To the design office, after my visit to a machine-tool builder.

They sell loading cells with their lathes and milling machines, and buy the robots by yearly tender. They want a floor-mounted six-axis industrial arm with a hollow wrist, to lift blanks from bins and load them through a machine's hatch. They would take 1,500 a year. It is a middle-priced product: price counts, but a stopped cell costs them more.

**What it must do**
- Carry 20 kg, gripper and workpiece together, at a reach of 1,811 mm from the first axis to the wrist centre.
- Bear 44, 44 and 22 N m at once about axes four, five and six.
- Turn at 150°/s or more on the three main axes, 320°/s on the next two and 480°/s on the last.
- Cover 300° round its base. With the tool's lines fitted: forearm ±180°, wrist tilt ±120°, tool ±240°.
- Return to a taught point within ±0.1 mm.
- With the wrist straight, pass its last 400 mm before the wrist centre, and the wrist, through a hatch 250 mm square.
- Bring two air lines, 24 V at 0.5 A and five signals to the tool, close to the arm.

**What it must fit**
- Four M16 anchors on a 290 mm square.
- Tool face to ISO 9409-1-63-4-M6.
- Their cabinet: 200 V three-phase servo supply, 1 kW mean draw.
- At most 300 kg, lifted by crane.

**Use and service**
- Two shifts a day in coolant splash and swarf.
- If power fails, it holds its load and still knows its position.
- Their field engineers must change any motor with the arm on its floor plate, and put a refitted arm back on its taught points.

---

**What 20 kg at full stretch asks**

I split the reach as 150 mm from J1 to J2, 790 mm of upper arm, and a forearm 835 mm long and 250 mm above J3: 150 + 790 + √(250² + 835²) = 1,811 mm.

The 44 N m at J5 lets a 20 kg load sit 44/196 = 0.224 m beyond the wrist centre. With the arm level, its lever about J2 is 1.89 m, so it asks 370 N m. I estimate the arm beyond J2 at 111 kg, centred 0.78 m out: another 850 N m. J2 must therefore hold about 1,220 N m, and J3 about 425 by the same sum.

**One-sided arm, motors on the axes**

A forked upper arm would be stiffer in twist, but its second cheek would stand where I want the J2 and J3 motors. I put the arm on the right and the motors on the left, each on its own axis. The price is twist in the arm, so it is a closed box.

The box is ductile iron with 8 mm walls. Aluminium has 70 GPa against 170, and in the same outline even a solid bar of it would be less stiff. Base and turret are iron too. From the elbow outwards every kilogram loads J2 and J3, so those four castings are aluminium A356.

**Main joints: the reducer is also the bearing**

J1 to J3 use bought cycloidal reducers with main bearings inside; an open gear train would need a large bearing besides.

- J2: 10 N m × 161 × 0.85 = 1,368 N m from the motor. The reducer's 1,300 rules, against 1,220 needed.
- J3: 4.5 × 160 × 0.85 = 612 N m. The reducer's 550 rules, against 425.
- J1: 10 × 120.75 × 0.85 = 1,026 N m. Its motor stands 120 mm off the axis, which leaves a 62 mm passage for the cables.

The fastest of these motors is J3's: 30 rpm × 160 = 4,800 rpm at 180°/s, under its 5,000.

**Keeping the wrist hollow**

Wrist motors behind the elbow would balance the forearm, but their concentric shafts would fill the passage through J4. Motors at the wrist itself, each 137 mm long, would spoil the hatch. So both lie one above the other in the forearm's right side, ahead of J4. Their pinion shafts run on through a side beam, 38 mm apart in height, to two ring gears that are concentric on J5. The larger tilts the wrist; the smaller turns a bevel pair and the hollow flange. J5 therefore moves J6 as well, and the controller must cancel this.

All three small motors give 2 N m:

- J4: 2 × 52.6 × 0.85 = 89 N m. I rate the teeth at 72, against 57: the 44, and about 13 from the one-sided forearm's own weight, some 27 kg about 50 mm off the axis.
- J5: 2 × 39.1 × 0.85 = 66 N m. It holds its own 44, 22 × 33/45 = 16 from J6, and about 2 of wrist weight: 62 in all.
- J6: the motor could give 56 N m. I rate the teeth at 40, against 22.

**Face gears instead of hypoids**

Hypoid sets would suit these offset shafts, but need a generating machine. I use offset face gears, milled with a small cutter, with hobbed pinions. The gears made for this arm are 16MnCr5, case-hardened; those of the main reducers are bought with them. Output pairs are lapped together, and 0.5 mm shims set their backlash. The motors' spur pairs run as quenched, so they get 0.1 module of backlash. The face and bevel gears will take about three hours of milling per arm, an estimate still to be tested, and they also need press quenching and lapping.

**Castings and plates at 1,500 a year**

This volume pays for patterns and core boxes, but hardly for large pressure-die tools. Six castings are sand cast; the compact wrist housing is gravity die-cast. They have 1.5° of draft for the most part, and generally 3 mm of stock on machined faces. Covers are flat laser-cut sheet. Flat gaskets, O-rings or liquid sealant close the oil and grease rooms.

**Cables that must turn with the joints**

At J1 the lines hang loose for 520 mm on the axis. ±170° then gives 170/0.52 = 327° a metre, with no drag chain.

At J4 the wrist motors' cables are bonded into a flat strip 19 mm wide and 1,660 mm long. It winds like a clock spring in a 174 mm chamber round the central pipe. At ±200° I estimate a fifth of a turn to spare at each end.

Air hoses and tool cable go through J4's 50 mm pipe and a conduit into the wrist. They are gripped only on the elbow, so 1,260 mm shares the twist: 200 + 270 = 470°, or 373° a metre. I therefore limit J6 to ±270° when they are fitted, and J5 to ±140° so that they bend less sharply; the bare wrist turns ±180° and ±450°.

**Stops and zero marks**

Pressed-in 30 mm steel pins with urethane buffers stop J1, J2 and J3. At J1 the peak torque gives 2,450/0.2 = 12.3 kN. At the pin's tip, 66 mm out, that bends it to about 305 MPa. J2's pin is loaded most: about 430 MPa, with the arm's weight. Quenched and tempered 42CrMo4 bears both, as it yields at about 750. A full-speed overrun bends the pin, and it is then renewed; whether the pin takes up the arm's whole energy as it bends is still to be calculated. J4 to J6 have no hard stops: only the controller keeps them from winding their cables too far.

A 6 mm gauge pin sets the zero of J1 to J5, and a gauge plate that of J6. Two 12 mm floor dowels, 314 mm apart, bring a refitted base back to its place.

**Building and changing motors**

The base, J1 reducer and turret go together first, then J2 and the upper arm, then J3 and the elbow housing. J4's hub, bearing and ring gear are screwed together on the bench. Forearm, wrist motors and their harness follow, then the wrist unit, the other harnesses and the covers.

J1 to J4 motors come off with four screws each, once the arm is propped, since the brake leaves with the motor; J4's oil is drained first. For J5 or J6 the oil is drained, the forearm's side cover is removed, the conduit and the tool's lines are freed from the wrist, and the wrist unit comes off on four M8 bolts, with fresh sealant afterwards. That is slower, and is the price of the slim forearm.

**Check against the brief**

- Payload and reach: 1,811 mm met. J2 has only about 6% in hand on estimated masses, so the load is to be tested.
- Wrist moments: to be tested. The sums give 57 of 72 N m at J4 and 62 of 66 at J5, whose pinion teeth are the weak spot if one tooth bears alone: their root stress at the 110 N m peak must be worked out before release.
- Speeds: 195, 175, 180, 360, 360 and 550°/s, met by motor speed. With J5 and J6 both at full speed the J6 motor makes 4,500 of its 6,000 rpm.
- Travel: J1 340°, and ±200°, ±140° and ±270° with lines, met. Where J2 leans, the controller must narrow J3. The life of the twisting lines is to be tested.
- Repeatability: to be tested. J5's spur pair alone leaves 0.07/26.95/6.1 = 0.0004 rad, or 0.04 mm at the flange, when the load reverses. J1's leaves more: 0.2/92/36.75 × 1,811 = 0.11 mm at full reach. The play of all six axes has to be added up before the design is released.
- Hatch: met, 202 mm wide over the sight glass and 142 high.
- Tool services: met, with two hoses, 24 V at 0.7 A and six signals.
- Anchors: met, with four 18 mm holes on a 290 mm square. Tool face: met. The bolt pattern and 80 mm rim agree, and the 50 mm passage narrows at its mouth to the 40 mm H7 recess, 8 mm deep; at its full width, tools could centre only on the rim. The lip is turned in one piece with the flange, and the two hoses and the cable, 4, 4 and 4.8 mm thick, still pass through it.
- Supply: 200 V met; 1 kW mean to be tested.
- Mass: 267 kg by my sum of the links, under 300; to be weighed. Four M12 eyebolt threads serve the crane.
- Splash and two-shift life: to be tested.
- Power failure: every motor has a spring-applied brake, whose holding is to be tested. If the clamping valve fell back without current, the jaws could open and drop the blank. Behind a check valve, the clamping hose therefore has a two-coil valve that stays as last switched, so that open jaws don't shut on a hand either; how long the air then holds is to be tested. The hose stays under pressure when the air is shut off, so before work on the gripper the blank is set down and the hose vented by the valve's hand button. Battery-backed encoders keep the position: met.
- Motor change on the floor plate: met. Return to taught points: to be tested.
- Price: not costed.

design.py (build123d, millimetres) builds the pieces and their assembly, and ends with product, the parts list, where each made piece names the folder of its shop programs. Its other words: bodies: what moves as one, the first standing still; joins: how the copies of a body hold; joints: a tree, each at 0 in the pose drawn; couples: gears, screws, belts and cables; cables: drawn only; order: each copy with the way it comes from, and how far; show: about six seconds of the product at work; stands: false if it is held, hung or bolted down; mounted: what a wall, door or bench holds; yearly: how many are made in a year; spec: the ratings, loads, sizes and flows of such a product; drives: what moves each axis; tools: tool points with their payload; harnesses: wires and cables with their ends, holds and runs, cut to length. Part 1 of 5:

FILE: design.py
"""Six-axis hollow-wrist industrial arm: 20 kg payload, 1,811 mm reach."""
import math
from bisect import bisect
from collections import defaultdict, namedtuple
from itertools import accumulate

from build123d import *


# Each link is drawn in its own frame: X ahead, Y to the robot's left, Z up, with the upper arm upright and the forearm level.
# A side is the way a face looks. Places on it are (y, z), (x, z) or (x, y); a corner of an outline adds its radius.
Flat = namedtuple("Flat", "name side level top corners", defaults=[None])
Bore = namedtuple("Bore", "name side level floor at d cored seat island ramp", defaults=[0, False, 0, None])
Ramp = namedtuple("Ramp", "length angle")
Holes = namedtuple("Holes", "name side level at d depth kind", defaults=["drill"])
Turned = namedtuple("Turned", "outer inner", defaults=[()])
Teeth = namedtuple("Teeth", "module count shift start end allowance", defaults=[0])
Crown = namedtuple("Crown", "count pinion offset inner outer")
Bevel = namedtuple("Bevel", "count mate")
Stub = namedtuple("Stub", "d start end key")
Motor = namedtuple("Motor", "side pilot spigot circle hole shaft reach flange stator brake cap")
Ring = namedtuple("Ring", "bore split outside width")
Taper = namedtuple("Taper", "bore outside width cone cup rib throat mouth")
Strip = namedtuple("Strip", "thickness width path")


def polar(d, angle, at=(0, 0)):
    return at[0] + d / 2 * math.cos(math.radians(angle)), at[1] + d / 2 * math.sin(math.radians(angle))


def circle_of(d, count, first=0, at=(0, 0)):
    return [polar(d, first + 360 * k / count, at) for k in range(count)]


def grid(us, vs):
    return [(u, v) for u in us for v in vs]


def moved(points, at):
    return [(at[0] + u, at[1] + v) for u, v in points]


def from_behind(points):
    return [(-u, *rest) for u, *rest in points]


def oblong(u0, u1, v0, v1, r=0):
    return [(u0, v0, r), (u1, v0, r), (u1, v1, r), (u0, v1, r)]


def octagon(flats, land, r=0, at=(0, 0)):
    a, b = flats / 2, land / 2
    return [(at[0] + u, at[1] + v, r) for u, v in ((a, -b), (a, b), (b, a), (-b, a), (-a, b), (-a, -b), (-b, -a), (b, -a))]


def stepped(start, *steps, bore=False, lead=0.5):
    """Points (r, z) of a stepped shaft or bore from (diameter, end) pairs, with a lead-in on each edge that stands out."""
    points, way = [], -1 if bore else 1
    for k, (d, end) in enumerate(steps):
        proud = [not 0 <= n < len(steps) or way * (d - steps[n][0]) > 2 * lead for n in (k - 1, k + 1)]
        points += [(d / 2 - way * lead, start), (d / 2, start + lead)] if proud[0] else [(d / 2, start)]
        points += [(d / 2, end - lead), (d / 2 - way * lead, end)] if proud[1] else [(d / 2, end)]
        start = end
    return points


def bored(start, *steps):
    return stepped(start, *steps, bore=True)


def flare(ramp):
    """Width and depth of the ramp that leads a seal into its bore."""
    return ramp.length * math.tan(math.radians(ramp.angle)), ramp.length


# ---------------------------------------------------------------- Axes
SHOULDER_OUT, SHOULDER_UP, UPPER_LENGTH, ELBOW_OFFSET, FORE_LENGTH, FLANGE_OUT = 150, 525, 790, 250, 835, 100
POSE = {"J1": -29, "J2": -23, "J3": 36, "J4": 0, "J5": 77, "J6": 0}
TRAVEL = {"J1": (-170, 170), "J2": (-100, 160), "J3": (-225, 90), "J4": (-200, 200), "J5": (-180, 180), "J6": (-450, 450)}
CENTRE, J2_AT, J3_AT, J4_AT, J5_AT = (0, 0), (SHOULDER_OUT, SHOULDER_UP), (0, UPPER_LENGTH), (0, ELBOW_OFFSET), (FORE_LENGTH, 0)

# ---------------------------------------------------------------- General sizes
STOCK, DRAFT, LEAD, SHEET = 3, 1.5, 0.5, 3
EDGE_BREAK = 0.3  # on the cut edges that a hand meets; they are drawn sharp
BACKLASH, LAPPED_PLAY, ROOT_R = 0.05, 0.02, 0.77  # of a spur pair, in modules; of a lapped and shimmed output pair at its tightest tooth, in mm, and its round root
QUENCH_ALLOWANCE = 0.05  # more backlash, in modules, for the motors' spur pairs: they swell and warp in the quench, and are neither lapped nor shimmed
GASKET, GASKET_GAP = 1, 0.8  # flat gaskets as cut and as fitted: squeezed 20%
CORD, FINE_CORD, RECESS_DEPTH, RECESS_WIDTH = 2, 1.5, 0.75, 1.4  # O-rings, and their recess in cords: squeezed 25%, filled 75%
LIP_RAMP, CORD_RAMP = Ramp(2, 30), Ramp(2, 15)  # lead-ins for a lip seal's jacket, and for an O-ring that is squeezed radially (ISO 3601-2)
SHIM = 0.5  # behind each ring and bevel gear; picked from 0.4 to 0.7 to set the backlash
PLAY, SLIP, PUSH, K5, PRESS = 0.1, 0.04, 0.01, 0.01, 0.02  # on the diameter. Play: large and close pilots, pushed bearing rings. Tight: small and large pressed rings
PITCH = {3: 0.5, 4: 0.7, 5: 0.8, 6: 1, 8: 1.25, 10: 1.5, 12: 1.75, 14: 2, 16: 1.5, 20: 1.5, 32: 1.5}  # from M16 on, the fine threads of glands and sight glasses
CLEAR = {3: 3.4, 4: 4.5, 5: 5.5, 6: 6.6, 8: 9, 10: 11, 12: 13.5, 14: 15.5, 16: 18}
GLAND_FLATS, GLAND_NUTS = {16: 19, 20: 24, 32: 36}, {16: 3, 20: 3.5, 32: 5}  # across the flats of a gland or coupler, and the height of its nut
HEAD = {3: (5.5, 2.5), 4: (7, 3), 5: (8.5, 4), 6: (10, 5), 8: (13, 6), 10: (16, 8), 12: (18, 10), 14: (21, 12), 16: (24, 14)}
DRILL_POINT, PRESSURE_ANGLE = 140, math.radians(20)
CLAMP_HEIGHT, CLAMP_SCREWS, TRUNK_BORE, ARM_BORE, TOOL_BORE, TIE_BRIDGE, TIE_SLOT = 30, (-18, 18), 20, 16, 9, 10, (4, 7.5)
LOW_TIE_BRIDGE, LOW_TIE_SLOT = 4, (1, 2.5)  # the mount on the J4 pipe, which the flat cable winds over
CONDUIT_D, HOLDER_SCREWS, HOLDER_FLANGE, HOLDER_LENGTH, CONDUIT_BORE = 42, grid([0], (-38, 38)), 5, 20, 36
# Mastering: at an axis's zero a gauge pin passes through a reamed hole of one link into that of the next; at J6 a gauge plate joins it to the tool dowel
GAUGE_PIN, ZERO = 6, {"J1": (-143, 22), "J2": (0, -118), "J3": (0, -92), "J4": (0, -73), "J5": polar(110, 228), "J6": (51, 0)}


def sealed_seat(name, side, level, floor, at, d, cored, cord=CORD):
    """A pilot bore with the recess for an O-ring at its mouth."""
    shoulder = level + math.copysign(round(RECESS_DEPTH * cord, 1), floor - level)
    return [Bore(f"{name}, O-ring recess", side, level, shoulder, at, round(d) + 2 * RECESS_WIDTH * cord, cored), Bore(name, side, shoulder, floor, at, d, cored, True)]


def port(name, side, level, at, depth, spot=0):
    """An M8 port for a nipple or plug, drilled on into the lubricant; on a cast face it has a spot face."""
    seats = [Holes(f"{name} seat", side, level + float(side[0] + "1") * spot, at, 18, spot, "flat")] if spot else []
    return [*seats, Holes(name, side, level, at, 8, 12, "tap"), Holes(f"{name} way", side, level, at, 6, depth)]


# ---------------------------------------------------------------- Bought units
LARGE_MOTOR = Motor(130, 110, 5, 145, 9, 24, 48, 14, 150, 205, 255)
MEDIUM_MOTOR = Motor(110, 95, 5, 130, 9, 19, 45, 12, 105, 145, 185)
SMALL_MOTOR = Motor(55, 40, 2.5, 63, 5.5, 11, 16, 9, 100, 120, 137)
SHAFT_COLLAR, SMALL_COLLAR, WASHERS, LOCK_WASHER = 12, 4, {5: (5.3, 15, 1.2), 8: (8.4, 24, 2), 10: (10.5, 20, 2)}, (5.3, 10, 0.6)
SEAL_WASHERS = {4: (4.5, 7, 1), 5: (5.7, 9, 1), 6: (6.7, 10, 1), 8: (8.7, 13, 1)}  # under each head whose hole reaches into a bath
KEY = {24: (8, 3), 22: (6, 2.5), 19: (6, 2.5), 17: (5, 2), 12: (4, 1.5), 11: (4, 1.5)}  # DIN 6885 key on a shaft: width, height above the shaft
KEY_PLAY = 0.07  # keyways of the J1 to J3 input gears are D10: they slip on by hand, and the end screw clamps them to the shaft's collar
J1_BEARING, J4_BEARING, WRIST_BEARING = Ring(80, 88, 100, 10), Ring(64, 120, 160, 20), Ring(55, 84, 114, 12)
NEEDLES = 6, 10, 9
# Taper roller pairs, back to back, carry the overhung pinions: overall, cone and cup widths of ISO 355, the cone's rib, and the two ends of the cup's track.
# At the peak J5's front 30202 (C 15.8 kN, C0 14.5 kN) takes 3.6 kN, and the J6 idler's inner 32005 X (C 27 kN, C0 32 kN) the same.
B30202, B32004, B32005 = Taper(15, 35, 11.75, 11, 10, 25, 27.4, 31.6), Taper(20, 42, 15, 15, 12, 32, 32.8, 38.8), Taper(25, 47, 15, 15, 11.5, 37, 37.4, 44)
J1_SEAL, J4_FRONT_SEAL, J4_INNER_SEAL, J4_REAR_SEAL = (70, 100, 14), (105, 125, 8), (150, 166, 7), (84, 94, 5)
J1_RACES, J2_RACES, J3_RACES = (214, 266), (-105, -53), (-119, -96)
WRIST_SEAL, SPINDLE_SEAL = (80, 90, 5), (55, 63, 5)

# ---------------------------------------------------------------- Base
FOOT, FOOT_TOP, BASE_TOP, BASE_CEILING, BASE_REAR = 343, 20, 204, 162, -235
FLOOR_BOLTS = grid((-145, 145), (-145, 145))  # for M16 anchors
FLOOR_DOWELS = grid([0], (-157, 157))  # for two 12 mm pins in the floor plate, which put a refitted robot back on its taught points
LIFTING_EYES, EYE_SEAT = grid((-107, 107), (-153, 153)), 55  # for four M12 eyebolts DIN 580, 240 kg each at 45 degrees; the folded robot hangs between their slings
J1_SEAT, J1_CARRIER, J1_CASE, J1_FLANGE, J1_FLANGE_Z, J1_BOLT_SEAT, J1_TOP = 200, 176, 200, 250, 216, 263, 276
J1_BOLT_CIRCLE, J1_CARRIER_RING = 233, 170
J1_CARRIER_BOLTS, J1_GREASE_WAY, J1_OUTLET, J1_OUTLET_FACE = circle_of(136, 6, 30), (68, 0), (0, 186), 137
# The turret's eleven bolts go in from above, where neither the cheek nor the J1 motor stands.
J1_DECK_BOLTS, J1_CHEEK_BOLTS = ([polar(J1_BOLT_CIRCLE, a) for a in angles] for angles in ((45, 135, 150, 180, 210, 240), (15, 30, 255, 270, 285)))
J1_CASE_BOLTS, J1_CASE_SEAT = J1_DECK_BOLTS + J1_CHEEK_BOLTS, 290
PIPE_SEAT, PIPE_FOOT, PIPE_RING, PIPE_TOP, J1_PASSAGE = 95, 188, 194, 340, 62
# A stop is a solid pin in a deep socket, under a urethane buffer, which a cast lug meets squarely. Loaded at its tip by the drive's peak torque and the arm's weight
# it stays elastic: 310 MPa at J1, 430 at J2 and 250 at J3. A full-speed overrun bends it, and it is then drawn by its thread and renewed.
STOP_CIRCLE, STOP_ANGLE, STOP_D, STOP_SOCKET, STOP_LENGTH, BUFFER_D = 400, -14, 30, 50, 66, 40
ARM_STOP_SOCKET, ARM_STOP_LENGTH = 42, 40  # at J2 and J3
STOP_PIN, ARM_STOP_PIN = (Turned(stepped(-socket, (STOP_D + 2 * PRESS, length), lead=1)) for socket, length in ((STOP_SOCKET, STOP_LENGTH), (ARM_STOP_SOCKET, ARM_STOP_LENGTH)))
STOP_PIN_CUTS, ARM_STOP_PIN_CUTS = ([Holes("Puller thread", "+Z", length, [CENTRE], 12, 20, "tap")] for length in (STOP_LENGTH, ARM_STOP_LENGTH))
STOP_BUFFER, ARM_STOP_BUFFER = (Turned(*([(d / 2, 0), (d / 2, length)] for d in (BUFFER_D, STOP_D - 1))) for length in (STOP_LENGTH, ARM_STOP_LENGTH))  # stretched on by 3%
STOP_LUG = [(122, -34, 4), (176, -14, 20), (216, -14, 4), (216, 14, 4), (176, 14, 20), (122, 34, 4)]
BOX_HALF, PANEL_WINDOW, PANEL_SCREWS = 125, oblong(-100, 100, 30, 142, 10), grid((-108, -36, 36, 108), (21, 151)) + [(-108, 86), (108, 58)]
EARTH_PAD, EARTH_BAR_X, EARTH_BAR, EARTH_PITCH = 160, -90, 10, 9
EARTH_BAR_SCREWS = grid([EARTH_BAR_X], (-44, 44))
BASE_BRACKET_SCREWS = grid([88], (-14, 14))
BASE_CUTS = [
    Flat("Sole", "-Z", 0, -STOCK),
    Holes("Floor dowels", "-Z", 0, FLOOR_DOWELS, 12, 14, "ream"),
    Flat("Bracket pad", "-Z", BASE_CEILING, BASE_CEILING - STOCK, oblong(62, 112, -36, 36, 11)),
    Holes("Bracket screws", "-Z", BASE_CEILING, BASE_BRACKET_SCREWS, 5, 12, "tap"),
    Flat("Earth pad", "-Z", EARTH_PAD, EARTH_PAD - STOCK, oblong(EARTH_BAR_X - 16, EARTH_BAR_X + 16, -60, 60, 11)),
    Holes("Earth bar screws", "-Z", EARTH_PAD, EARTH_BAR_SCREWS, 5, 12, "tap"),
    Flat("Top", "+Z", BASE_TOP, BASE_TOP + STOCK),
    Bore("Reducer seat", "+Z", BASE_TOP, J1_SEAT, [CENTRE], J1_CARRIER + PLAY, J1_PASSAGE, True),
    Bore("Pipe seat", "+Z", J1_SEAT, PIPE_FOOT, [CENTRE], PIPE_SEAT, J1_PASSAGE, True),
    Holes("Reducer bolts", "+Z", J1_SEAT, J1_CARRIER_BOLTS, 14, 25, "tap"),
    Holes("Grease way from under the reducer", "+Z", J1_SEAT, [J1_GREASE_WAY], 8, J1_SEAT - J1_OUTLET[1] + 4),
    Holes("J1 zero", "+Z", BASE_TOP, [ZERO["J1"]], GAUGE_PIN, 10, "ream"),
    Holes("Floor bolt seats", "+Z", FOOT_TOP + STOCK, FLOOR_BOLTS, 34, STOCK, "flat"),
    Holes("Floor bolts", "+Z", FOOT_TOP, FLOOR_BOLTS, CLEAR[16], FOOT_TOP + 0.5, "flat"),
    Bore("Eyebolt seats", "+Z", EYE_SEAT + STOCK, EYE_SEAT, LIFTING_EYES, 36),
    Holes("Eyebolts", "+Z", EYE_SEAT, LIFTING_EYES, 12, 24, "tap"),
    Flat("Connector face", "-X", BASE_REAR, BASE_REAR - 6),
    Holes("Connector plate screws", "-X", BASE_REAR, PANEL_SCREWS, 5, 12, "tap"),
    *port("J1 grease outlet", "+X", J1_OUTLET_FACE, [J1_OUTLET], J1_OUTLET_FACE - J1_GREASE_WAY[0], 5)]
PIPE_END_PLAY = 0.3  # the reducer traps the pipe's flange, but bears on the base alone
J1_PIPE = Turned(stepped(PIPE_FOOT, (PIPE_SEAT - PLAY, PIPE_RING - 2), (90, PIPE_RING + 2), (PIPE_SEAT - PLAY, J1_SEAT - PIPE_END_PLAY), (J1_SEAL[0], PIPE_TOP)), bored(PIPE_FOOT, (J1_PASSAGE, PIPE_TOP)))
PANEL, PANEL_THICKNESS = oblong(-117, 117, 12, 160, 8), 5
SOCKETS, SOCKET_WINDOW, SOCKET_SCREWS = [(-73, 86), (-1, 86)], (17.5, 43), grid((-16, 16), (-51.5, 51.5))  # size 16 B bulkhead housings, 57 wide over their levers
BATTERY_AT, BATTERY_LEAD, AIR_INLET, EARTH_AT = (72, 104), (0, -33), (83, 44), (58, 42)
BATTERY_BOX, BATTERY_DEPTH, BATTERY_LID = oblong(-38, 38, -38, 38, 14), 70, 10  # for four D cells (IEC R20, 34.2 x 61.5), two by two
BOARD, BOARD_SCREWS, BOARD_THICKNESS, STANDOFF = (46, 60), grid((-18, 18), (-25, 25)), 1.6, 12

# ---------------------------------------------------------------- Turret
TURRET_SOLE, DECK, TURRET_D, CHEEK_R, CHEEK_OUT, COLUMN_D = 250, 330, 270, 110, -95, 76
J1_WHEEL, J1_PINION = Teeth(2, 92, 0, 284, 298, QUENCH_ALLOWANCE), Teeth(2, 28, 0, 30, 48.5, QUENCH_ALLOWANCE)
J1_MOTOR_AT = (0, J1_WHEEL.module * (J1_WHEEL.count + J1_PINION.count) / 2)
J1_BEARING_Z, SUN_SCREWS = 304, circle_of(102, 6)
J1_SEAL_GAP = 0.7  # keeps the widest lip seal of ISO 6194-1 off the sliding ring of the bearing
J1_SEAL_FLOOR = J1_BEARING_Z + J1_BEARING.width + J1_SEAL_GAP + J1_SEAL[2]
J2_CASE, J2_FLANGE, J2_CARRIER, J2_BACK, J2_FACE = 176, 210, 150, -45, -120
J2_CASE_BOLTS, J2_CARRIER_BOLTS = circle_of(194, 16, 11.25), circle_of(116, 12, 15)
J1_STOP, J2_STOP = polar(STOP_CIRCLE, STOP_ANGLE), polar(308, 240, J2_AT)
TURRET_BRACKET_SCREWS, OUTRIGGER_SCREWS, OUTRIGGER_CLAMP = grid([-66], (-16, 16)), grid((-85, -55), (-55, -85)), (-70, -255)
LOBE_END, LOBE_TIE = 188, (0, 315)
CHEEK_TOP, CHEEK_NOSE, NIPPLE_SEAT, J2_NIPPLE, J2_VENT, J2_OUTLET, J1_NIPPLE = 630, 228, 622, (190, -42), (138, -42), (175, 450), (-80, 45)
TURRET_CUTS = [
    Flat("Sole", "-Z", TURRET_SOLE, TURRET_SOLE - 8),
    Bore("Gear room roof", "-Z", J1_BEARING_Z - STOCK, J1_BEARING_Z, [CENTRE], J1_CASE - 8, 70),
    *sealed_seat("Reducer seat", "-Z", TURRET_SOLE, J1_BEARING_Z, [CENTRE], J1_CASE + PLAY, J1_CASE - 2 * STOCK),
    Bore("Bearing and seal seat", "-Z", J1_BEARING_Z, J1_SEAL_FLOOR, [CENTRE], J1_BEARING.outside + SLIP, 70, True),
    Bore("Seat of the cable column", "-Z", DECK - 2, DECK + 9, [CENTRE], COLUMN_D + 2 * PLAY, 70),
    Holes("Reducer bolts", "-Z", TURRET_SOLE, J1_CASE_BOLTS, CLEAR[10], J1_CASE_SEAT - TURRET_SOLE + 1),
    Bore("J1 stop socket", "-Z", TURRET_SOLE, TURRET_SOLE + STOP_SOCKET, [J1_STOP], STOP_D, 0, True),
    Holes("J1 zero", "-Z", TURRET_SOLE, [ZERO["J1"]], GAUGE_PIN, 19, "ream"),
    Flat("Deck", "+Z", DECK, DECK + 9, [(-150, -150, 11), (-38, -150, 11), (-38, -42, 11), (-54, -34, 11), (-54, 52, 11), (150, 52, 11), (150, 210, 11), (-150, 210, 11)]),
    Flat("Room for the mast's heel", "+Z", DECK + SHEET - 0.5, DECK + 9, oblong(-70, -43, -34, 34, 8.5)),
    *sealed_seat("J1 motor pilot", "+Z", DECK, DECK - 6, [J1_MOTOR_AT], LARGE_MOTOR.pilot + SLIP, 60),
    Holes("J1 motor screws", "+Z", DECK, circle_of(LARGE_MOTOR.circle, 4, 45, J1_MOTOR_AT), 8, 18, "tap"),
    Holes("Bracket screws", "+Z", DECK, TURRET_BRACKET_SCREWS, 5, 12, "tap"),
    Holes("Outrigger screws", "+Z", DECK, OUTRIGGER_SCREWS, 6, 14, "tap"),
    Holes("J1 grease inlet", "+Z", DECK, [J1_NIPPLE], 8, 33, "tap"),
    Holes("Reducer bolt heads", "+Z", DECK, J1_DECK_BOLTS, 17.5, DECK - J1_CASE_SEAT, "flat"),
    Holes("Reducer bolt heads by the cheek", "+Z", DECK + 8, J1_CHEEK_BOLTS, 26, DECK + 8 - J1_CASE_SEAT, "flat"),
    Flat("Grease pad", "+Z", CHEEK_TOP, CHEEK_TOP + 7),
    Holes("J2 vent", "+Z", CHEEK_TOP, [J2_VENT], 8, 20, "tap"),
    *port("J2 grease inlet", "+Z", NIPPLE_SEAT, [J2_NIPPLE], 24, CHEEK_TOP - NIPPLE_SEAT),
    Flat("Cheek", "-Y", CHEEK_OUT, CHEEK_OUT - STOCK, oblong(25, 280, 350, 650, 11)),
    Bore("J2 reducer room", "-Y", J2_BACK + 5, J2_BACK + 8, [J2_AT], J2_CASE - 12, 102),
    *sealed_seat("J2 reducer seat", "-Y", CHEEK_OUT, J2_BACK + 8, [J2_AT], J2_CASE + PLAY, J2_CASE - 10),
    Holes("J2 reducer bolts", "-Y", CHEEK_OUT, moved(J2_CASE_BOLTS, J2_AT), 8, 19, "tap"),
    Bore("J2 stop socket", "-Y", CHEEK_OUT, CHEEK_OUT + ARM_STOP_SOCKET, [J2_STOP], STOP_D, 0, True),
    Holes("J2 zero", "-Y", CHEEK_OUT, moved([ZERO["J2"]], J2_AT), GAUGE_PIN, 10, "ream"),
    Holes("Tie mount seat", "+Y", LOBE_END + 4, [LOBE_TIE], 20, 4, "flat"),
    Holes("Tie mount", "+Y", LOBE_END, [LOBE_TIE], 5, 10, "tap"),
    Flat("J2 motor face", "+Y", 0, STOCK, oblong(70, 280, 440, 650, 11)),
    *port("J2 grease outlet", "+Y", 0, [J2_OUTLET], 38),
    *sealed_seat("J2 motor pilot", "+Y", 0, J2_BACK + 7, [J2_AT], LARGE_MOTOR.pilot + SLIP, 102),
    Holes("J2 motor screws", "+Y", 0, circle_of(LARGE_MOTOR.circle, 4, 45, J2_AT), 8, 18, "tap")]
J1_GEAR_BLANK = Turned(stepped(J1_WHEEL.start, (188, J1_WHEEL.end), (86, J1_BEARING_Z), (J1_BEARING.bore + PRESS, J1_BEARING_Z + 9)), bored(J1_WHEEL.start, (82, J1_WHEEL.start + 4), (73, J1_BEARING_Z + 9)))
J1_GEAR_CUTS = [Holes("Screw heads", "+Z", J1_WHEEL.end, SUN_SCREWS, 11, 6, "flat"), Holes("Screws", "+Z", J1_WHEEL.end - 6, SUN_SCREWS, CLEAR[6], 8.5, "flat")]
J1_PINION_BLANK = Turned(stepped(SHAFT_COLLAR, (40, J1_PINION.start), (60, J1_PINION.end)), bored(SHAFT_COLLAR, (LARGE_MOTOR.shaft + 0.03, J1_PINION.end)))

# ---------------------------------------------------------------- Upper arm: place along it, outer and inner side, half width
ARM_ROWS = [(-106, -214, -120, 106), (12, -222, -120, 105), (110, -235, -123, 94), (220, -237, -146, 76), (330, -237, -162, 69),
            (480, -237, -166, 68), (625, -237, -163, 68), (700, -226, -147, 76), (778, -198, -133, 85), (876, -194, -133, 86)]
ARM_FULLNESS = 5
ARM_WALL, ARM_J2_FACE, ARM_J3_FACE, ARM_RECESS, ARM_PADS = 8, -115, -127, -142, -240
ARM_CLAMPS, CORE_HOLES, CORE_PLUG, CORE_PLUG_SEAT = (190, 600), grid([0], (425, 595)), 56, -168
J3_CASE, J3_PILOT, J3_CASE_BOLTS, J3_CARRIER_BOLTS = 160, 124, circle_of(144, 12, 15), circle_of(72, 9, 90)
J2_LUG_ANGLE, J2_LUG_CIRCLE = 41, 348  # each flank lies on a radius, so the pin's whole 153 mm is the lever
J2_LUG = [(*polar(d, 90 + way * J2_LUG_ANGLE), r) for d, way, r in ((150, -1, 0), (J2_LUG_CIRCLE, -1, 8))] + [(60, 166, 30), (0, 172, 0)]
J2_LUG += [(-x, z, r) for x, z, r in J2_LUG[-2::-1]]
J3_LUG_HALF, J3_LUG_FOOT, J3_LUG_TOP, J3_LUG_END = 20.5, 28, -104, UPPER_LENGTH - 98
ARM_CUTS = [
    Flat("J2 face", "+Y", ARM_J2_FACE, ARM_J2_FACE + 7, oblong(-130, 130, -145, 190, 11)),
    Bore("J2 reducer seat", "+Y", ARM_J2_FACE, J2_FACE, [CENTRE], J2_CARRIER + PLAY, 0, True),
    Holes("J2 reducer bolts", "+Y", J2_FACE, J2_CARRIER_BOLTS, CLEAR[12], 23),
    Flat("J3 face", "+Y", ARM_J3_FACE, ARM_J3_FACE + 7, oblong(-95, 95, J3_LUG_END + 1, UPPER_LENGTH + 95, 60)),
    Bore("J3 reducer seat", "+Y", ARM_J3_FACE, ARM_J3_FACE - 6, [J3_AT], J3_PILOT + PLAY, 70, True),
    Holes("J3 reducer bolts", "+Y", ARM_J3_FACE, moved(J3_CASE_BOLTS, J3_AT), 6, 14, "tap"),
    Holes("J2 zero", "+Y", ARM_J2_FACE, [ZERO["J2"]], GAUGE_PIN, 24, "ream"),
    Holes("J3 zero", "+Y", ARM_J3_FACE, moved([ZERO["J3"]], J3_AT), GAUGE_PIN, 10, "ream"),
    Bore("Core plug faces", "+Y", -160, CORE_PLUG_SEAT, CORE_HOLES, CORE_PLUG + 14, CORE_PLUG - 6),
    Bore("Core plug seats", "+Y", CORE_PLUG_SEAT, -180, CORE_HOLES, CORE_PLUG, CORE_PLUG - 6, True),
    Bore("Bolt face", "-Y", ARM_RECESS - STOCK, ARM_RECESS, [CENTRE], 138),
    *port("J2 grease outlet", "-Y", ARM_RECESS, [CENTRE], 23),
    Flat("Clamp pads", "-Y", ARM_PADS, ARM_PADS - 4),
    Holes("Clamp screws", "-Y", ARM_PADS, grid(CLAMP_SCREWS, ARM_CLAMPS), 5, 14, "tap")]

# ---------------------------------------------------------------- Elbow housing and J4 gearbox
HEAD_FLATS, HEAD_LAND, HEAD_REAR, HEAD_SHOULDER, HEAD_FRONT, HEAD_TOP, HEAD_SIDE = 200, 84, 148, 238, 275, 354, 98
SHELF, ELBOW_OUT, J3_FACE, J3_WEB, J3_MOTOR_FACE, ELBOW_PARTING = 94, -85, -82, -74, -38, -40
J3_STOP = polar(224, 22.5)
J4_PINION = Teeth(1.5, 13, 0.3, 53, 68)
J4_CROWN = Crown(76, J4_PINION, -22, 59.5, 70)
MOTOR_PINION, J4_WHEEL = Teeth(0.7, 12, 0.3, 28, 45.5, QUENCH_ALLOWANCE), Teeth(0.7, 108, -0.3, 5, 14, QUENCH_ALLOWANCE)
PINION_HUB, PINION_FLOOR = 20, MOTOR_PINION.end + 1  # past its teeth the pinion runs in a needle bearing, which takes most of the tooth force off the motor
J4_SHAFT_AT = (200, -J4_CROWN.offset)
J4_MOTOR_AT = (J4_SHAFT_AT[0] - MOTOR_PINION.module * (MOTOR_PINION.count + J4_WHEEL.count) / 2, J4_SHAFT_AT[1])
CASE_SOLE, CASE_ROOF, J4_STACK_TOP, J4_PLATE_TOP = 80, 112, 162, 14
J4_MOTOR_FACE, J4_MOTOR_SCREWS = CASE_SOLE - J4_PLATE_TOP, circle_of(SMALL_MOTOR.circle, 4, 45, J4_MOTOR_AT)
CHAMBER_END, SLEEVE_SEAT, J4_WEB, J4_BEARING_X, J4_RING, REBATE = 172, 180, 218, 232, 95, RECESS_DEPTH * CORD
J4_BEARING_SCREWS, FOREARM_BOLTS, CABLE_WAY, CABLE_WAY_D = circle_of(147, 8, 22.5), circle_of(82, 16, 180)[2:-1], (-40, 0), 12
CHAMBER_D, CHAMBER_STEP, PIPE_BARREL, LINER = 174, CHAMBER_END - 2, 69, 0.5  # the chamber is wider than the inner seal, which so passes the cable's inlet untouched
BUSH, BUSH_X = (11.5, 15.3, 12), 204  # a split rubber bush is laid round the wrist motors' cables, and pushed in from the open chamber
STACK_SCREWS = [polar(82, 180 + a) for a in (-22.5, 22.5)]  # they make one unit of hub, bearing, shim and ring gear, and their heads clock the sleeve
PIPE_D, PIPE_SCREWS, PASSAGE, PIPE_SEAL_X, PIPE_JOINT = 56, circle_of(62, 3), 50, 286, 290
J4_PLATE = oblong(124, 254, -30, 74, 12)
J4_PLATE_SCREWS, J4_PLATE_DOWELS = grid((133, 166, 235), (-21, 65)), [(247, 0), (131, 22)]
# The plate bears metal to metal. Its gasket is a band in a recess, whose depth sets the squeeze.
J4_MOUTH, J4_BAND, J4_RECESS = ([(144 - g, -10 - g, 10 + g), (176 - g / 3, -10 - g, 0), (186 - g / 3, -18 - g, 6 + g), (240 + g, -18 - g, 38 + g), (240 + g, 62 + g, 38 + g),
                                 (186 - g / 3, 62 + g, 6 + g), (176 - g / 3, 54 + g, 0), (144 - g, 54 + g, 10 + g)] for g in (0, 5.7, 6))
J4_CUPS = CASE_ROOF + B32004.width - B32004.cup, J4_STACK_TOP - B32004.width + B32004.cup  # the cups and their spacer fill this pocket, from the keepers to the shoulder
J4_KEEPERS = circle_of(54, 3, 0, J4_SHAFT_AT)
J4_DRAIN, FILLER_SEAT, J3_PORT_FACE, J3_NIPPLE, J3_OUTLET = (222, 22), HEAD_TOP - 6, -78, (-58, 25), (-118, 0)
CLOSING_PLATE = [(97, 146, 8), (97, 290, 8), (40, 347, 8), (-40, 347, 8), (-97, 290, 8), (-97, 210, 8), (-52, 165, 8), (-52, 146, 8)]
CHAMBER_INLET = oblong(10, 89, 169, 201, 8.5)  # the cable comes in by this corner, along the chamber's wall
CLOSING_SCREWS, CLOSING_THICKNESS = circle_of(190, 8, 22.5, J4_AT) + [(0, 153), (86, 156)], 6
HEAD_PAD_HOLES, J4_FILLER, GLAND_AT, SIGHT_AT, GUARD_SCREWS = grid((157, 201), (-26, 26)), (222, 0), (160, 177), (205, 250), grid((184, 204), [222])
VALVE_SCREWS, SHELF_CLAMP, SHELF_HOLES = grid((-22, 52), (-8, 44)), (72, -58), [(-65, -23), (-45, -43)]
VALVE_PORTS, GLAND_BORE, SHELF_TIE = grid((-7.5, 7.5, 22.5, 37.5), (2, 30)), 12, (86, 45)
GUARD_TOP, COUPLER_OUT, COUPLERS = 207, 16, {"wrist power": (195, 118), "wrist signal": (139, 118), "tool": (115, 118)}
COUPLER_THREADS = {"wrist power": (17, 20), "wrist signal": (12, 16), "tool": (12, 16)}  # of the plugs, and of the body in the sheet
TOOL_CLAMP = -55, 10
ELBOW_CUTS = [
    Flat("Reducer face", "-Y", ELBOW_OUT, ELBOW_OUT - STOCK, oblong(-95, 165, -115, 115, 11)),
    Bore("Reducer seat", "-Y", ELBOW_OUT, J3_FACE, [CENTRE], J3_PILOT + PLAY, 40, True),
    Holes("J3 zero", "-Y", ELBOW_OUT, [ZERO["J3"]], GAUGE_PIN, 20, "ream"),
    Bore("J3 stop socket", "-Y", ELBOW_OUT, ELBOW_OUT + ARM_STOP_SOCKET, [J3_STOP], STOP_D, 0, True),
    Holes("Sight glass seat", "-Y", -HEAD_FLATS / 2, [SIGHT_AT], 28, 2, "flat"),
    Holes("Sight glass", "-Y", -HEAD_SIDE, [SIGHT_AT], 16, 26, "tap"),
    Flat("Side face", "+Y", HEAD_SIDE, HEAD_SIDE + STOCK),
    Flat("J3 motor face", "+Y", J3_MOTOR_FACE, J3_MOTOR_FACE + STOCK, oblong(-70, 64, -70, 64, 11)),
    *sealed_seat("J3 motor pilot", "+Y", J3_MOTOR_FACE, J3_WEB, [CENTRE], MEDIUM_MOTOR.pilot + SLIP, 40),
    Holes("Reducer bolts", "+Y", J3_WEB, J3_CARRIER_BOLTS, CLEAR[10], 9),
    Holes("J3 motor screws", "+Y", J3_MOTOR_FACE, circle_of(MEDIUM_MOTOR.circle, 4, 45), 8, 21, "tap"),
    Holes("Cable gland", "+Y", HEAD_SIDE, [GLAND_AT], 20, 11.5, "tap"),
    Holes("Guard screws", "+Y", HEAD_SIDE, GUARD_SCREWS, 5, 11, "tap"),
    Holes("Way for the gauge pin", "+Y", ELBOW_PARTING + 1, [ZERO["J3"]], 8, 28),
    Flat("Rear face", "-X", HEAD_REAR, HEAD_REAR - 8, oblong(-115, 115, 138, 375, 11)),
    Bore("Cable chamber", "-X", HEAD_REAR, CHAMBER_STEP, [J4_AT], CHAMBER_D, 154),
    Flat("Cable inlet", "-X", CHAMBER_STEP, HEAD_REAR, CHAMBER_INLET),
    Bore("Inner seal seat", "-X", CHAMBER_STEP, CHAMBER_END + 8, [J4_AT], J4_INNER_SEAL[1], 154, True, ramp=LIP_RAMP),
    Bore("Gear room", "-X", CHAMBER_END + 8, J4_BEARING_X, [J4_AT], J4_BEARING.outside + 2, 154),
    Bore("Main bearing seat", "-X", J4_BEARING_X, J4_BEARING_X + J4_BEARING.width, [J4_AT], J4_BEARING.outside + PLAY, 116),
    Holes("Closing plate screws", "-X", HEAD_REAR, CLOSING_SCREWS, 5, 12, "tap"),
    *port("J3 grease inlet and outlet", "-X", J3_PORT_FACE, [J3_NIPPLE, J3_OUTLET], 42, 2),
    Flat("Front face", "+X", HEAD_FRONT, HEAD_FRONT + 8),
    Bore("Front seal seat", "+X", HEAD_FRONT, HEAD_FRONT - J4_FRONT_SEAL[2], [J4_AT], J4_FRONT_SEAL[1], 116, True),
    Bore("Hub way", "+X", HEAD_FRONT - J4_FRONT_SEAL[2], J4_BEARING_X + J4_BEARING.width - 1, [J4_AT], 122, 116),
    Holes("Main bearing screw heads", "+X", HEAD_FRONT, moved(J4_BEARING_SCREWS, J4_AT), 11, 7, "flat"),
    Holes("Main bearing screws", "+X", HEAD_FRONT - 7, moved(J4_BEARING_SCREWS, J4_AT), CLEAR[6], 16.5),
    Holes("J4 zero", "+X", HEAD_FRONT, moved([ZERO["J4"]], J4_AT), GAUGE_PIN, 8, "ream"),
    Flat("Motor plate face", "-Z", CASE_SOLE, CASE_SOLE - 9, oblong(120, 275, -33, 90, 11)),
    Bore("Wheel room", "-Z", CASE_SOLE, CASE_ROOF, [J4_SHAFT_AT], 80, 30),
    Bore("Pinion room", "-Z", CASE_SOLE, J4_MOTOR_FACE + PINION_FLOOR, [J4_MOTOR_AT], 26),
    Holes("Needle bearing seat", "-Z", J4_MOTOR_FACE + PINION_FLOOR, [J4_MOTOR_AT], NEEDLES[1] - PRESS, NEEDLES[2], "ream"),
    Bore("Pinion bearing seat", "-Z", CASE_ROOF, J4_CUPS[1], [J4_SHAFT_AT], B32004.outside + PUSH, 30, True),
    Holes("Room for the cage", "-Z", J4_CUPS[1], [J4_SHAFT_AT], 39, 4, "flat"),
    Holes("Oil way from the sump", "-Z", CASE_ROOF, [(193, -13)], 6, 12),
    Holes("Keeper seats", "-Z", CASE_ROOF, J4_KEEPERS, 16, J4_CUPS[0] - CASE_ROOF, "flat"),
    Holes("Bearing keepers", "-Z", J4_CUPS[0], J4_KEEPERS, 5, 12, "tap"),
    Holes("Motor plate screws", "-Z", CASE_SOLE, J4_PLATE_SCREWS, 5, 11, "tap"),
    Holes("Motor plate dowels", "-Z", CASE_SOLE, J4_PLATE_DOWELS, 5, 6, "ream"),
    Flat("Equipment pad", "+Z", HEAD_TOP, HEAD_TOP + 6),
    *[Flat("Relief beside the pad's two strips", "+Z", HEAD_TOP - 2.5, HEAD_TOP, oblong(HEAD_REAR - 15, 225, *sides, 11)) for sides in ((-16, 16), (-60, -36))],
    Holes("Equipment holes", "+Z", HEAD_TOP, HEAD_PAD_HOLES, 6, 12, "tap"),
    Holes("Oil filler seat", "+Z", HEAD_TOP, [J4_FILLER], 26, HEAD_TOP - FILLER_SEAT, "flat"),
    Holes("Oil filler", "+Z", FILLER_SEAT, [J4_FILLER], 8, 20, "tap"),
    Flat("Shelf", "+Z", SHELF, SHELF + 7, oblong(-100, 102, -100, 75, 11)),
    Holes("Valve and clamp screws", "+Z", SHELF, [*VALVE_SCREWS, *(p for at in (SHELF_CLAMP, TOOL_CLAMP) for p in moved(grid(CLAMP_SCREWS, [0]), at)), SHELF_TIE], 5, 12, "tap"),
    Holes("Shelf equipment holes", "+Z", SHELF, SHELF_HOLES, 8, 12, "tap")]

# ---------------------------------------------------------------- Forearm: place along it, left side, ridge, right side, its corner radius
FORE_ROWS = [(271, 55, -25, -57, 22), (300, 54, -26, -57, 22), (335, 53, -28, -60, 22), (362, 51, -30, -84, 18), (388, 50, -33, -118, 12),
             (425, 48, -37, -134, 6), (470, 46, -41, -135, 6), (560, 40, -44, -135, 6), (615, 36, -46, -136, 6), (662, 33, -46, -137, 6)]
FORE_ROOT, FORE_WALL, FORE_HALF, FORE_EAVE, FORE_ROOM, SEAM, MOTOR_WALL, SIDE_FACE, FORE_PAD = 277, 6, 68, 35, 57, 655, 637, -130, 74
WINDOW_START, MOUTH = 440, 630
FOREARM_PIPE = Turned([(PIPE_D / 2, PIPE_JOINT + 0.5), (PIPE_D / 2, MOUTH)], [(PASSAGE / 2, PIPE_JOINT + 0.5), (PASSAGE / 2, MOUTH)])  # shuts the conduit's way off from the motors
J5_PINION, J6_PINION = Teeth(1.5, 10, 0.4, 44.5, 55), Teeth(1.5, 10, 0.4, 33, 42.5)
J5_CROWN, J6_CROWN = Crown(61, J5_PINION, -19, 48.5, 57), Crown(45, J6_PINION, 19, 39, 45)
WRIST_WHEEL, J6_WHEEL = WRIST_WHEELS = Teeth(0.7, 77, -0.3, 5.5, 15.5, QUENCH_ALLOWANCE), Teeth(0.7, 65, -0.3, 16, 23, QUENCH_ALLOWANCE)
J5_SHAFT_AT, J6_SHAFT_AT = WRIST_SHAFTS = [(-102, -J5_CROWN.offset), (-105, -J6_CROWN.offset)]
MOTOR_RISE, WRIST_CENTRES = 28, [MOTOR_PINION.module * (MOTOR_PINION.count + wheel.count) / 2 for wheel in WRIST_WHEELS]
WRIST_MOTORS = [(y + math.sqrt(apart ** 2 - (MOTOR_RISE - abs(z)) ** 2), math.copysign(MOTOR_RISE, z)) for (y, z), apart in zip(WRIST_SHAFTS, WRIST_CENTRES)]
WRIST_MOTOR_SCREWS = [p for at in WRIST_MOTORS for p in circle_of(SMALL_MOTOR.circle, 4, 45, at)]
MOTOR_SCREW_SEAT, ACCESS_SEAT, ACCESS_D = SEAM - 7, 416, 13.5  # the motors are screwed on from the wrist face; capped holes let the outer wrist bolts and their driver in
ACCESS_SPOT, ACCESS_SPOT_DEPTH, ACCESS_WALL, ACCESS_GRIP = 19, 36, 5, 10  # a boss inside the motor bay closes each cap's seat all round
BEAM_INNER_BOLTS, BEAM_OUTER_BOLTS, BEAM_DOWELS = grid([-66], (-57, 57)), grid([-121.5], (-50, 50)), grid([-84], (-58, 58))
SIDE_COVER, SIDE_SCREWS = oblong(WINDOW_START - 16, SEAM - 6, -66.5, 66.5, 8), grid((432, 516, 600), (-61.5, 61.5)) + grid([643], (-25, 25))
FORE_PAD_HOLES, FORE_FRONT_HOLE = grid((530, 608), (-103, -61)), (646, -100)

FORE_CUTS = [
    Flat("Cover face", "-Y", SIDE_FACE, SIDE_FACE - 8, oblong(380, SEAM - 5, -85, 85, 11)),  # stops short of the end face, which is the lid of the wrist's oil bath
    Flat("Motor seats", "-Y", -44, SIDE_FACE, oblong(MOTOR_WALL - 22, MOTOR_WALL, -63, 63, 8.2)),
    Holes("Cover screws", "-Y", SIDE_FACE, SIDE_SCREWS, 4, 10, "tap"),
    Flat("Root face", "-X", FORE_ROOT, FORE_ROOT - 6),
    Bore("Hub seat", "-X", FORE_ROOT, FORE_ROOT + 5, [CENTRE], J4_BEARING.bore, PASSAGE, True),
    Bore("Pipe seat", "-X", FORE_ROOT + 5, FORE_ROOT + 24, [CENTRE], PIPE_D + PLAY, PASSAGE, True, ramp=CORD_RAMP),
    Holes("Hub bolts", "-X", FORE_ROOT, FOREARM_BOLTS, 6, 15, "tap"),
    Holes("Cable way", "-X", FORE_ROOT, [CABLE_WAY], CABLE_WAY_D, 24),
    Holes("Hub dowel", "-X", FORE_ROOT, STACK_SCREWS[:1], 5.03, 6, "ream"),
    Holes("J4 zero", "-X", FORE_ROOT, [ZERO["J4"]], GAUGE_PIN, 14, "ream"),
    Holes("Access cap seats", "-X", ACCESS_SEAT - ACCESS_SPOT_DEPTH, BEAM_OUTER_BOLTS, ACCESS_SPOT, ACCESS_SPOT_DEPTH, "flat"),
    Holes("Access holes", "-X", ACCESS_SEAT, BEAM_OUTER_BOLTS, ACCESS_D, WINDOW_START - ACCESS_SEAT + 7),
    Flat("Wrist face", "+X", SEAM, SEAM + 7),
    Bore("Motor pilots", "+X", SEAM, MOTOR_WALL - 1, WRIST_MOTORS, SMALL_MOTOR.pilot + SLIP, 0, True),
    Holes("Motor screw heads", "+X", SEAM, WRIST_MOTOR_SCREWS, 9.5, SEAM - MOTOR_SCREW_SEAT, "flat"),
    Holes("Motor screws", "+X", MOTOR_SCREW_SEAT, WRIST_MOTOR_SCREWS, CLEAR[5], MOTOR_SCREW_SEAT - MOTOR_WALL + 1),
    Bore("Pipe mouth", "+X", SEAM - 4, 612, [CENTRE], PIPE_D + PLAY, PASSAGE),
    Holes("Inner wrist bolts", "+X", SEAM, BEAM_INNER_BOLTS, 8, 24, "tap"),
    Holes("Outer wrist bolts", "+X", SEAM, BEAM_OUTER_BOLTS, CLEAR[8], SEAM - MOTOR_WALL + 1),
    Holes("Wrist dowels", "+X", SEAM, BEAM_DOWELS, 5, 6, "ream"),
    Flat("Equipment pad", "+Z", FORE_PAD, FORE_PAD + STOCK),
    Holes("Equipment holes", "+Z", FORE_PAD, FORE_PAD_HOLES, 8, 11, "tap"),  # blind, over the motors
    Holes("Front equipment hole's seat", "+Z", FORE_HALF, [FORE_FRONT_HOLE], 13, 1, "flat"),
    Holes("Front equipment hole", "+Z", FORE_HALF - 1, [FORE_FRONT_HOLE], 8, 8, "tap")]

# ---------------------------------------------------------------- Wrist beam and wrist
BEAM_HALF, BEAM_OUT, BEAM_IN, BEAM_BOSS, BEAM_WEB = 68, -136, -92, -64, -76
WHEEL_FLOOR, WRIST_STACK_START, WRIST_STACK_END, INNER_BOLT_SEAT, WHEEL_LENGTH = MOTOR_WALL + PINION_FLOOR, 688, 766, 670, J6_WHEEL.end
WHEEL_ROOMS = 56, 48  # they leave sealing lands of 6 and 7 to the outside
WRIST_CUPS = WRIST_STACK_START + B30202.width - B30202.cup, WRIST_STACK_END - B30202.width + B30202.cup
WRIST_KEEPERS = [(-89.5, -1), (-117.5, 1)]  # each washer bears on both rear cups
RING_OUTER_SCREWS, RING_INNER_SCREWS, HOUSING_SCREWS = circle_of(103, 8, 22.5), circle_of(65, 8, 22.5), [polar(110, 84 + 32 * k) for k in range(7)]
COVER_START, WRIST_SIGHT, WRIST_PORTS, WRIST_PORT_FACE = 692, (FORE_LENGTH - 25, 20), grid([745], (-47, 47)), BEAM_IN - 2
BEAM_COVER = [(COVER_START, -67, 6), (FORE_LENGTH + 67, -67, 66), (FORE_LENGTH + 67, 67, 66), (COVER_START, 67, 6)]
BEAM_SCREWS = [polar(124, a, J5_AT) for a in (-90, -45, 0, 45, 90)] + grid((715, 775), (-61.5, 61.5)) + grid([698], (-35, 35))
SLOPE_CLIP, SLOPE_CLIP_SEAT = (680, -84), 59.5
HOSE_CLIPS = ((672, -114), BEAM_HALF - 0.5), (SLOPE_CLIP, SLOPE_CLIP_SEAT), ((798, -121), BEAM_HALF - 0.5), ((815, -111), BEAM_HALF - 0.7)
BEAM_CUTS = [
    Flat("Cover face", "-Y", SIDE_FACE, BEAM_OUT, oblong(COVER_START - 1, 920, -85, 85, 11)),
    Bore("Gear room", "-Y", SIDE_FACE, BEAM_WEB - WRIST_BEARING.width, [J5_AT], WRIST_BEARING.outside + 1.5, 104),
    Bore("J5 bearing seat", "-Y", BEAM_WEB - WRIST_BEARING.width, BEAM_WEB, [J5_AT], WRIST_BEARING.outside + PLAY, 80),
    *[Flat("Oil way from the port to the gear room", "-Y", WRIST_PORT_FACE - 14, SIDE_FACE, oblong(x - 6, FORE_LENGTH - 20, z - 5.5, z + 5.5, 5.2)) for x, z in WRIST_PORTS],
    Holes("Cover screws", "-Y", SIDE_FACE, BEAM_SCREWS, 4, 10, "tap"),
    Bore("Boss face", "+Y", BEAM_BOSS + STOCK, BEAM_BOSS, [J5_AT], 132, 78),
    Bore("Seal seat", "+Y", BEAM_BOSS, BEAM_BOSS - WRIST_SEAL[2], [J5_AT], WRIST_SEAL[1], 78, True),
    Bore("Hub way", "+Y", BEAM_BOSS - WRIST_SEAL[2], BEAM_WEB - 1, [J5_AT], 86, 78),
    Holes("J5 zero", "+Y", BEAM_BOSS, moved([ZERO["J5"]], J5_AT), GAUGE_PIN, 6, "ream"),
    *port("Oil filler and drain", "+Y", WRIST_PORT_FACE, WRIST_PORTS, 20, 17),
    *[Flat("Bolt notch", "+Y", -74, -46, oblong(INNER_BOLT_SEAT, 725, *sorted((z * 0.82, z * 1.4)), 3.5)) for _, z in BEAM_INNER_BOLTS],
    Flat("Root face", "-X", SEAM, SEAM - 6),
    *[Bore("Wheel room", "-X", SEAM, WHEEL_FLOOR, [at], d) for at, d in zip(WRIST_SHAFTS, WHEEL_ROOMS)],
    Bore("Pinion rooms", "-X", SEAM, WHEEL_FLOOR, WRIST_MOTORS, PINION_HUB + 2),
    Bore("Keeper rooms", "-X", SEAM, WRIST_CUPS[0], WRIST_KEEPERS, 16),
    Holes("Needle bearing seats", "-X", WHEEL_FLOOR, WRIST_MOTORS, NEEDLES[1] - PRESS, NEEDLES[2], "ream"),
    Holes("Shaft bearing seats", "-X", WHEEL_FLOOR, WRIST_SHAFTS, B30202.outside + PUSH, WRIST_CUPS[1] - WHEEL_FLOOR, "seat"),
    Holes("Room for the cages", "-X", WRIST_CUPS[1], WRIST_SHAFTS, 32, 3, "flat"),
    Holes("Shaft ways", "-X", WRIST_STACK_END, WRIST_SHAFTS, 27, 24, "flat"),
    Holes("Bearing keepers", "-X", WRIST_CUPS[0], WRIST_KEEPERS, 5, 12, "tap"),
    Holes("Inner bolts", "-X", SEAM, BEAM_INNER_BOLTS, CLEAR[8], INNER_BOLT_SEAT - SEAM + 1),
    Holes("Outer bolts", "-X", SEAM, BEAM_OUTER_BOLTS, 8, 20, "tap"),
    Holes("Dowels", "-X", SEAM, BEAM_DOWELS, 5.03, 6, "ream"),
    Holes("Hose clip seat", "+Z", SLOPE_CLIP_SEAT + 4, [SLOPE_CLIP], 8, 4, "flat"),  # lets the drill start square on the buttress
    *[Holes("Hole for a hose clip", "+Z", top, [at], 4, 6, "tap") for at, top in HOSE_CLIPS]]
BEAM_JIG_CUTS = [Holes("J5 bearing screws", "-Y", BEAM_WEB, moved(RING_OUTER_SCREWS, J5_AT), 4, 8, "tap")]  # blind, to keep the oil in
BARREL_D, BARREL_REAR, BARREL_FLOOR, J6_BEARING_X, BARREL_FRONT, CAP_FRONT, HOLDER_SEAT = 124, 17, 25, 66, 69, 90, 12
DRUM_IN, DRUM_FLOOR, DRUM_SEATS, DRUM_FACE, DRUM_BORE = -29, -35, -45, -54, 72
BEVEL_MODULE, BEVEL_FACE, BEVEL_PINION, BEVEL_GEAR = 2, 9, Bevel(33, 45), Bevel(45, 33)
HOUSING_CUTS = [
    Flat("Front face", "+X", BARREL_FRONT, BARREL_FRONT + 6),
    Bore("J6 bearing seat", "+X", BARREL_FRONT, J6_BEARING_X, [CENTRE], WRIST_BEARING.outside + PLAY, 88, True),
    Bore("Gear room", "+X", J6_BEARING_X, BARREL_FLOOR, [CENTRE], 94, 52),
    Bore("Seal seat", "+X", BARREL_FLOOR, BARREL_FLOOR - SPINDLE_SEAL[2], [CENTRE], SPINDLE_SEAL[1], 52, True),
    Bore("Spindle way", "+X", BARREL_FLOOR - SPINDLE_SEAL[2], HOLDER_SEAT - 4, [CENTRE], 58, 52),
    Holes("Cap screws", "+X", J6_BEARING_X, RING_OUTER_SCREWS, 4, 9, "tap"),
    Bore("Hub face", "-Y", -BARREL_D / 2 - 1, DRUM_FACE, [CENTRE], BARREL_D + 2, 66),
    *sealed_seat("Hub seat", "-Y", DRUM_FACE, DRUM_FLOOR, [CENTRE], DRUM_BORE, 0, FINE_CORD),
    Holes("Hub screws", "-Y", DRUM_FACE, HOUSING_SCREWS, CLEAR[5], 13),
    Holes("J5 zero", "-Y", DRUM_FACE, [ZERO["J5"]], GAUGE_PIN, 13, "ream"),
    Holes("Screw seats", "+Y", DRUM_SEATS + 4, HOUSING_SCREWS, 10, 4, "flat"),
    Holes("Conduit holder seats", "-X", HOLDER_SEAT - STOCK, HOLDER_SCREWS, 26, STOCK, "flat")]
HOUSING_JIG_CUTS = [Holes("Conduit holder screws", "-X", HOLDER_SEAT, HOLDER_SCREWS, 4, 8.5, "tap")]

# ---------------------------------------------------------------- Gearbox parts, each along its own Z
J4_STACK = ELBOW_OFFSET - J4_STACK_TOP, ELBOW_OFFSET - CASE_ROOF
WRIST_STACK = FORE_LENGTH - WRIST_STACK_END, FORE_LENGTH - WRIST_STACK_START
IDLER_SHOULDER, HUB_END = IDLER_STACK = 51, 91
J5_WEB, J6_BACK, J6_BOSS, J6_HUB = 91.3, 92, 104, 107.5
# Each gear is warmed and drawn onto a ground, keyed stub. The interference centres it, and alone carries twice the peak torque.
J4_STUB, WRIST_STUB = Stub(17, J4_STACK[1] - 0.5, J4_STACK[1] + J4_WHEEL.end - 0.5, 12), Stub(12, WRIST_STACK[1] - 0.5, WRIST_STACK[1] + WHEEL_LENGTH - 0.5, 20)
IDLER_STUB = Stub(22, 0.5 - HUB_END, 0.5 - J6_HUB, 14)
J4_HUB = Turned(stepped(J4_BEARING_X + 16, (J4_BEARING.bore - SLIP, J4_BEARING_X + J4_BEARING.width), (J4_RING, J4_BEARING_X + J4_BEARING.width + REBATE),
                        (J4_FRONT_SEAL[0], FORE_ROOT), (J4_BEARING.bore - SLIP, FORE_ROOT + 4), lead=0.3), bored(J4_BEARING_X + 16, (PIPE_D + 0.5, FORE_ROOT + 4)))
J4_SLEEVE = Turned(stepped(CHAMBER_END, (J4_INNER_SEAL[0], CHAMBER_END + 9), (102, J4_WEB - REBATE), (J4_RING, J4_WEB), (J4_BEARING.bore - SLIP, J4_WEB + 3), lead=0.3),
                   [(PIPE_D / 2 + flare(CORD_RAMP)[0], CHAMBER_END), (PIPE_D / 2, CHAMBER_END + CORD_RAMP.length),
                    *bored(CHAMBER_END, (PIPE_D, J4_WEB + 3))[2:]])  # its spigot centres it in the ring gear; the pipe's O-ring passes through it
J4_PIPE = Turned(stepped(HEAD_REAR - 9, (J4_REAR_SEAL[0], HEAD_REAR), (PIPE_BARREL, CHAMBER_END), (PIPE_D - PLAY, PIPE_SEAL_X - 1.1), (53.8, PIPE_SEAL_X + 1.1), (PIPE_D - PLAY, PIPE_JOINT), lead=0.3),
                 stepped(HEAD_REAR - 9, (PASSAGE, PIPE_JOINT), bore=True, lead=1.5))  # both mouths flare for the conduit
J5_HUB = Turned(stepped(IDLER_SHOULDER, (DRUM_BORE - SLIP, -DRUM_FACE), (BARREL_D, -BEAM_BOSS - 1), (WRIST_SEAL[0], -BEAM_WEB), (WRIST_BEARING.bore - SLIP, HUB_END)),
                bored(IDLER_SHOULDER, (B32005.outside - PRESS, IDLER_SHOULDER + B32005.width), (41, HUB_END - B32005.width), (B32005.outside - PRESS, HUB_END)))
CAP_REAR, CAP_SEAT = BARREL_FRONT + 0.2, CAP_FRONT - 7  # the cap clamps the bearing, and stands clear of the housing
J6_CAP = Turned([(BARREL_D / 2 - LEAD, CAP_REAR), (BARREL_D / 2, CAP_REAR + LEAD), (BARREL_D / 2, CAP_FRONT - 8), (58, CAP_FRONT)],
                bored(CAP_REAR, (WRIST_BEARING.outside + 2 * RECESS_WIDTH * FINE_CORD, BARREL_FRONT + 1.1), (WRIST_BEARING.outside + PLAY, J6_BEARING_X + WRIST_BEARING.width),
                      (86, CAP_FRONT - WRIST_SEAL[2]), (WRIST_SEAL[1], CAP_FRONT)))
TOOL_RECESS = 40, 8  # H7, and its depth: a lip at the passage's mouth, bored in one setting with the rim
FLANGE = Turned(stepped(BARREL_REAR - 3, (WRIST_BEARING.bore - SLIP, J6_BEARING_X + WRIST_BEARING.width), (WRIST_SEAL[0], FLANGE_OUT)),
                bored(BARREL_REAR - 3, (PASSAGE, FLANGE_OUT - TOOL_RECESS[1]), (TOOL_RECESS[0], FLANGE_OUT)))
TOOL_HOLES = circle_of(63, 8)  # ISO 9409-1-63-4-M6, centred by its 80 h8 rim or its 40 H7 recess
FLANGE_CUTS = [Holes("Screw heads", "+Z", FLANGE_OUT, RING_INNER_SCREWS, 8, 7, "flat"), Holes("Screws", "+Z", FLANGE_OUT - 7, RING_INNER_SCREWS, CLEAR[4], 16),
               Holes("Tool screws", "+Z", FLANGE_OUT, TOOL_HOLES[1::2], 6, 12, "tap"), Holes("Tool dowel", "+Z", FLANGE_OUT, TOOL_HOLES[:1], 6, 8, "ream")]
J6_CAP_CUTS = [Holes("Screw heads", "+Z", CAP_FRONT, RING_OUTER_SCREWS, 8, CAP_FRONT - CAP_SEAT, "flat"), Holes("Screws", "+Z", CAP_SEAT, RING_OUTER_SCREWS, CLEAR[4], 6),
               Holes("J6 zero", "+Z", CAP_FRONT, [ZERO["J6"]], GAUGE_PIN, 6, "ream")]
J5_HUB_CUTS = [Holes("Gear screws", "+Z", -BEAM_WEB, RING_INNER_SCREWS, 4, 12, "tap"), Holes("Housing screws", "+Z", -BEAM_BOSS - 1, HOUSING_SCREWS, 5, 11, "tap"),
               Holes("Way for the gauge pin", "+Z", -BEAM_BOSS - 1, [ZERO["J5"]], GAUGE_PIN + 1, 10)]
J5_GEAR_CUTS = [Holes("Screws", "+Z", J5_WEB + J5_SHAFT_AT[0], RING_INNER_SCREWS, CLEAR[4], 4), Holes("Countersinks", "+Z", J5_WEB + J5_SHAFT_AT[0], RING_INNER_SCREWS, 9, 4.5, "sink")]
COIL_X, COIL_TIE_SEAT = HEAD_REAR + 11.5, 1 - PIPE_BARREL / 2
J4_PIPE_CUTS = [Holes("Screws", "-Z", HEAD_REAR - 9, PIPE_SCREWS, CLEAR[3], 34), Holes("Tie mount seat", "-Y", -PIPE_BARREL / 2, [(0, COIL_X)], 18, 1, "flat"),
                Holes("Tie mount", "-Y", COIL_TIE_SEAT, [(0, COIL_X)], 5, 11, "tap")]
J4_PLATE_CUTS = [
    Flat("Joint face", "+Z", J4_PLATE_TOP, J4_PLATE_TOP + 1),
    Flat("Gasket recess", "+Z", J4_PLATE_TOP - GASKET_GAP, J4_PLATE_TOP, J4_RECESS),
    Bore("Pinion way", "+Z", J4_PLATE_TOP - GASKET_GAP, -1, [J4_MOTOR_AT], PINION_HUB + 4),
    Holes("Drain mouth", "+Z", J4_PLATE_TOP, [J4_DRAIN], 12, 3, "flat"),
    Holes("Dowels", "+Z", J4_PLATE_TOP, J4_PLATE_DOWELS, 5.03, 6, "ream"),
    Holes("Screws", "+Z", J4_PLATE_TOP, J4_PLATE_SCREWS, CLEAR[5], 15),
    Holes("Screw heads", "-Z", 0, J4_PLATE_SCREWS, 9.5, 9, "flat"),
    Bore("Motor pilot", "-Z", 0, SMALL_MOTOR.spigot + 0.5, [J4_MOTOR_AT], SMALL_MOTOR.pilot + SLIP, PINION_HUB + 4, True),
    Holes("Motor screws", "-Z", 0, J4_MOTOR_SCREWS, 5, 9, "tap"),
    Holes("Oil drain", "-Z", 0, [J4_DRAIN], 8, 13.5, "tap")]
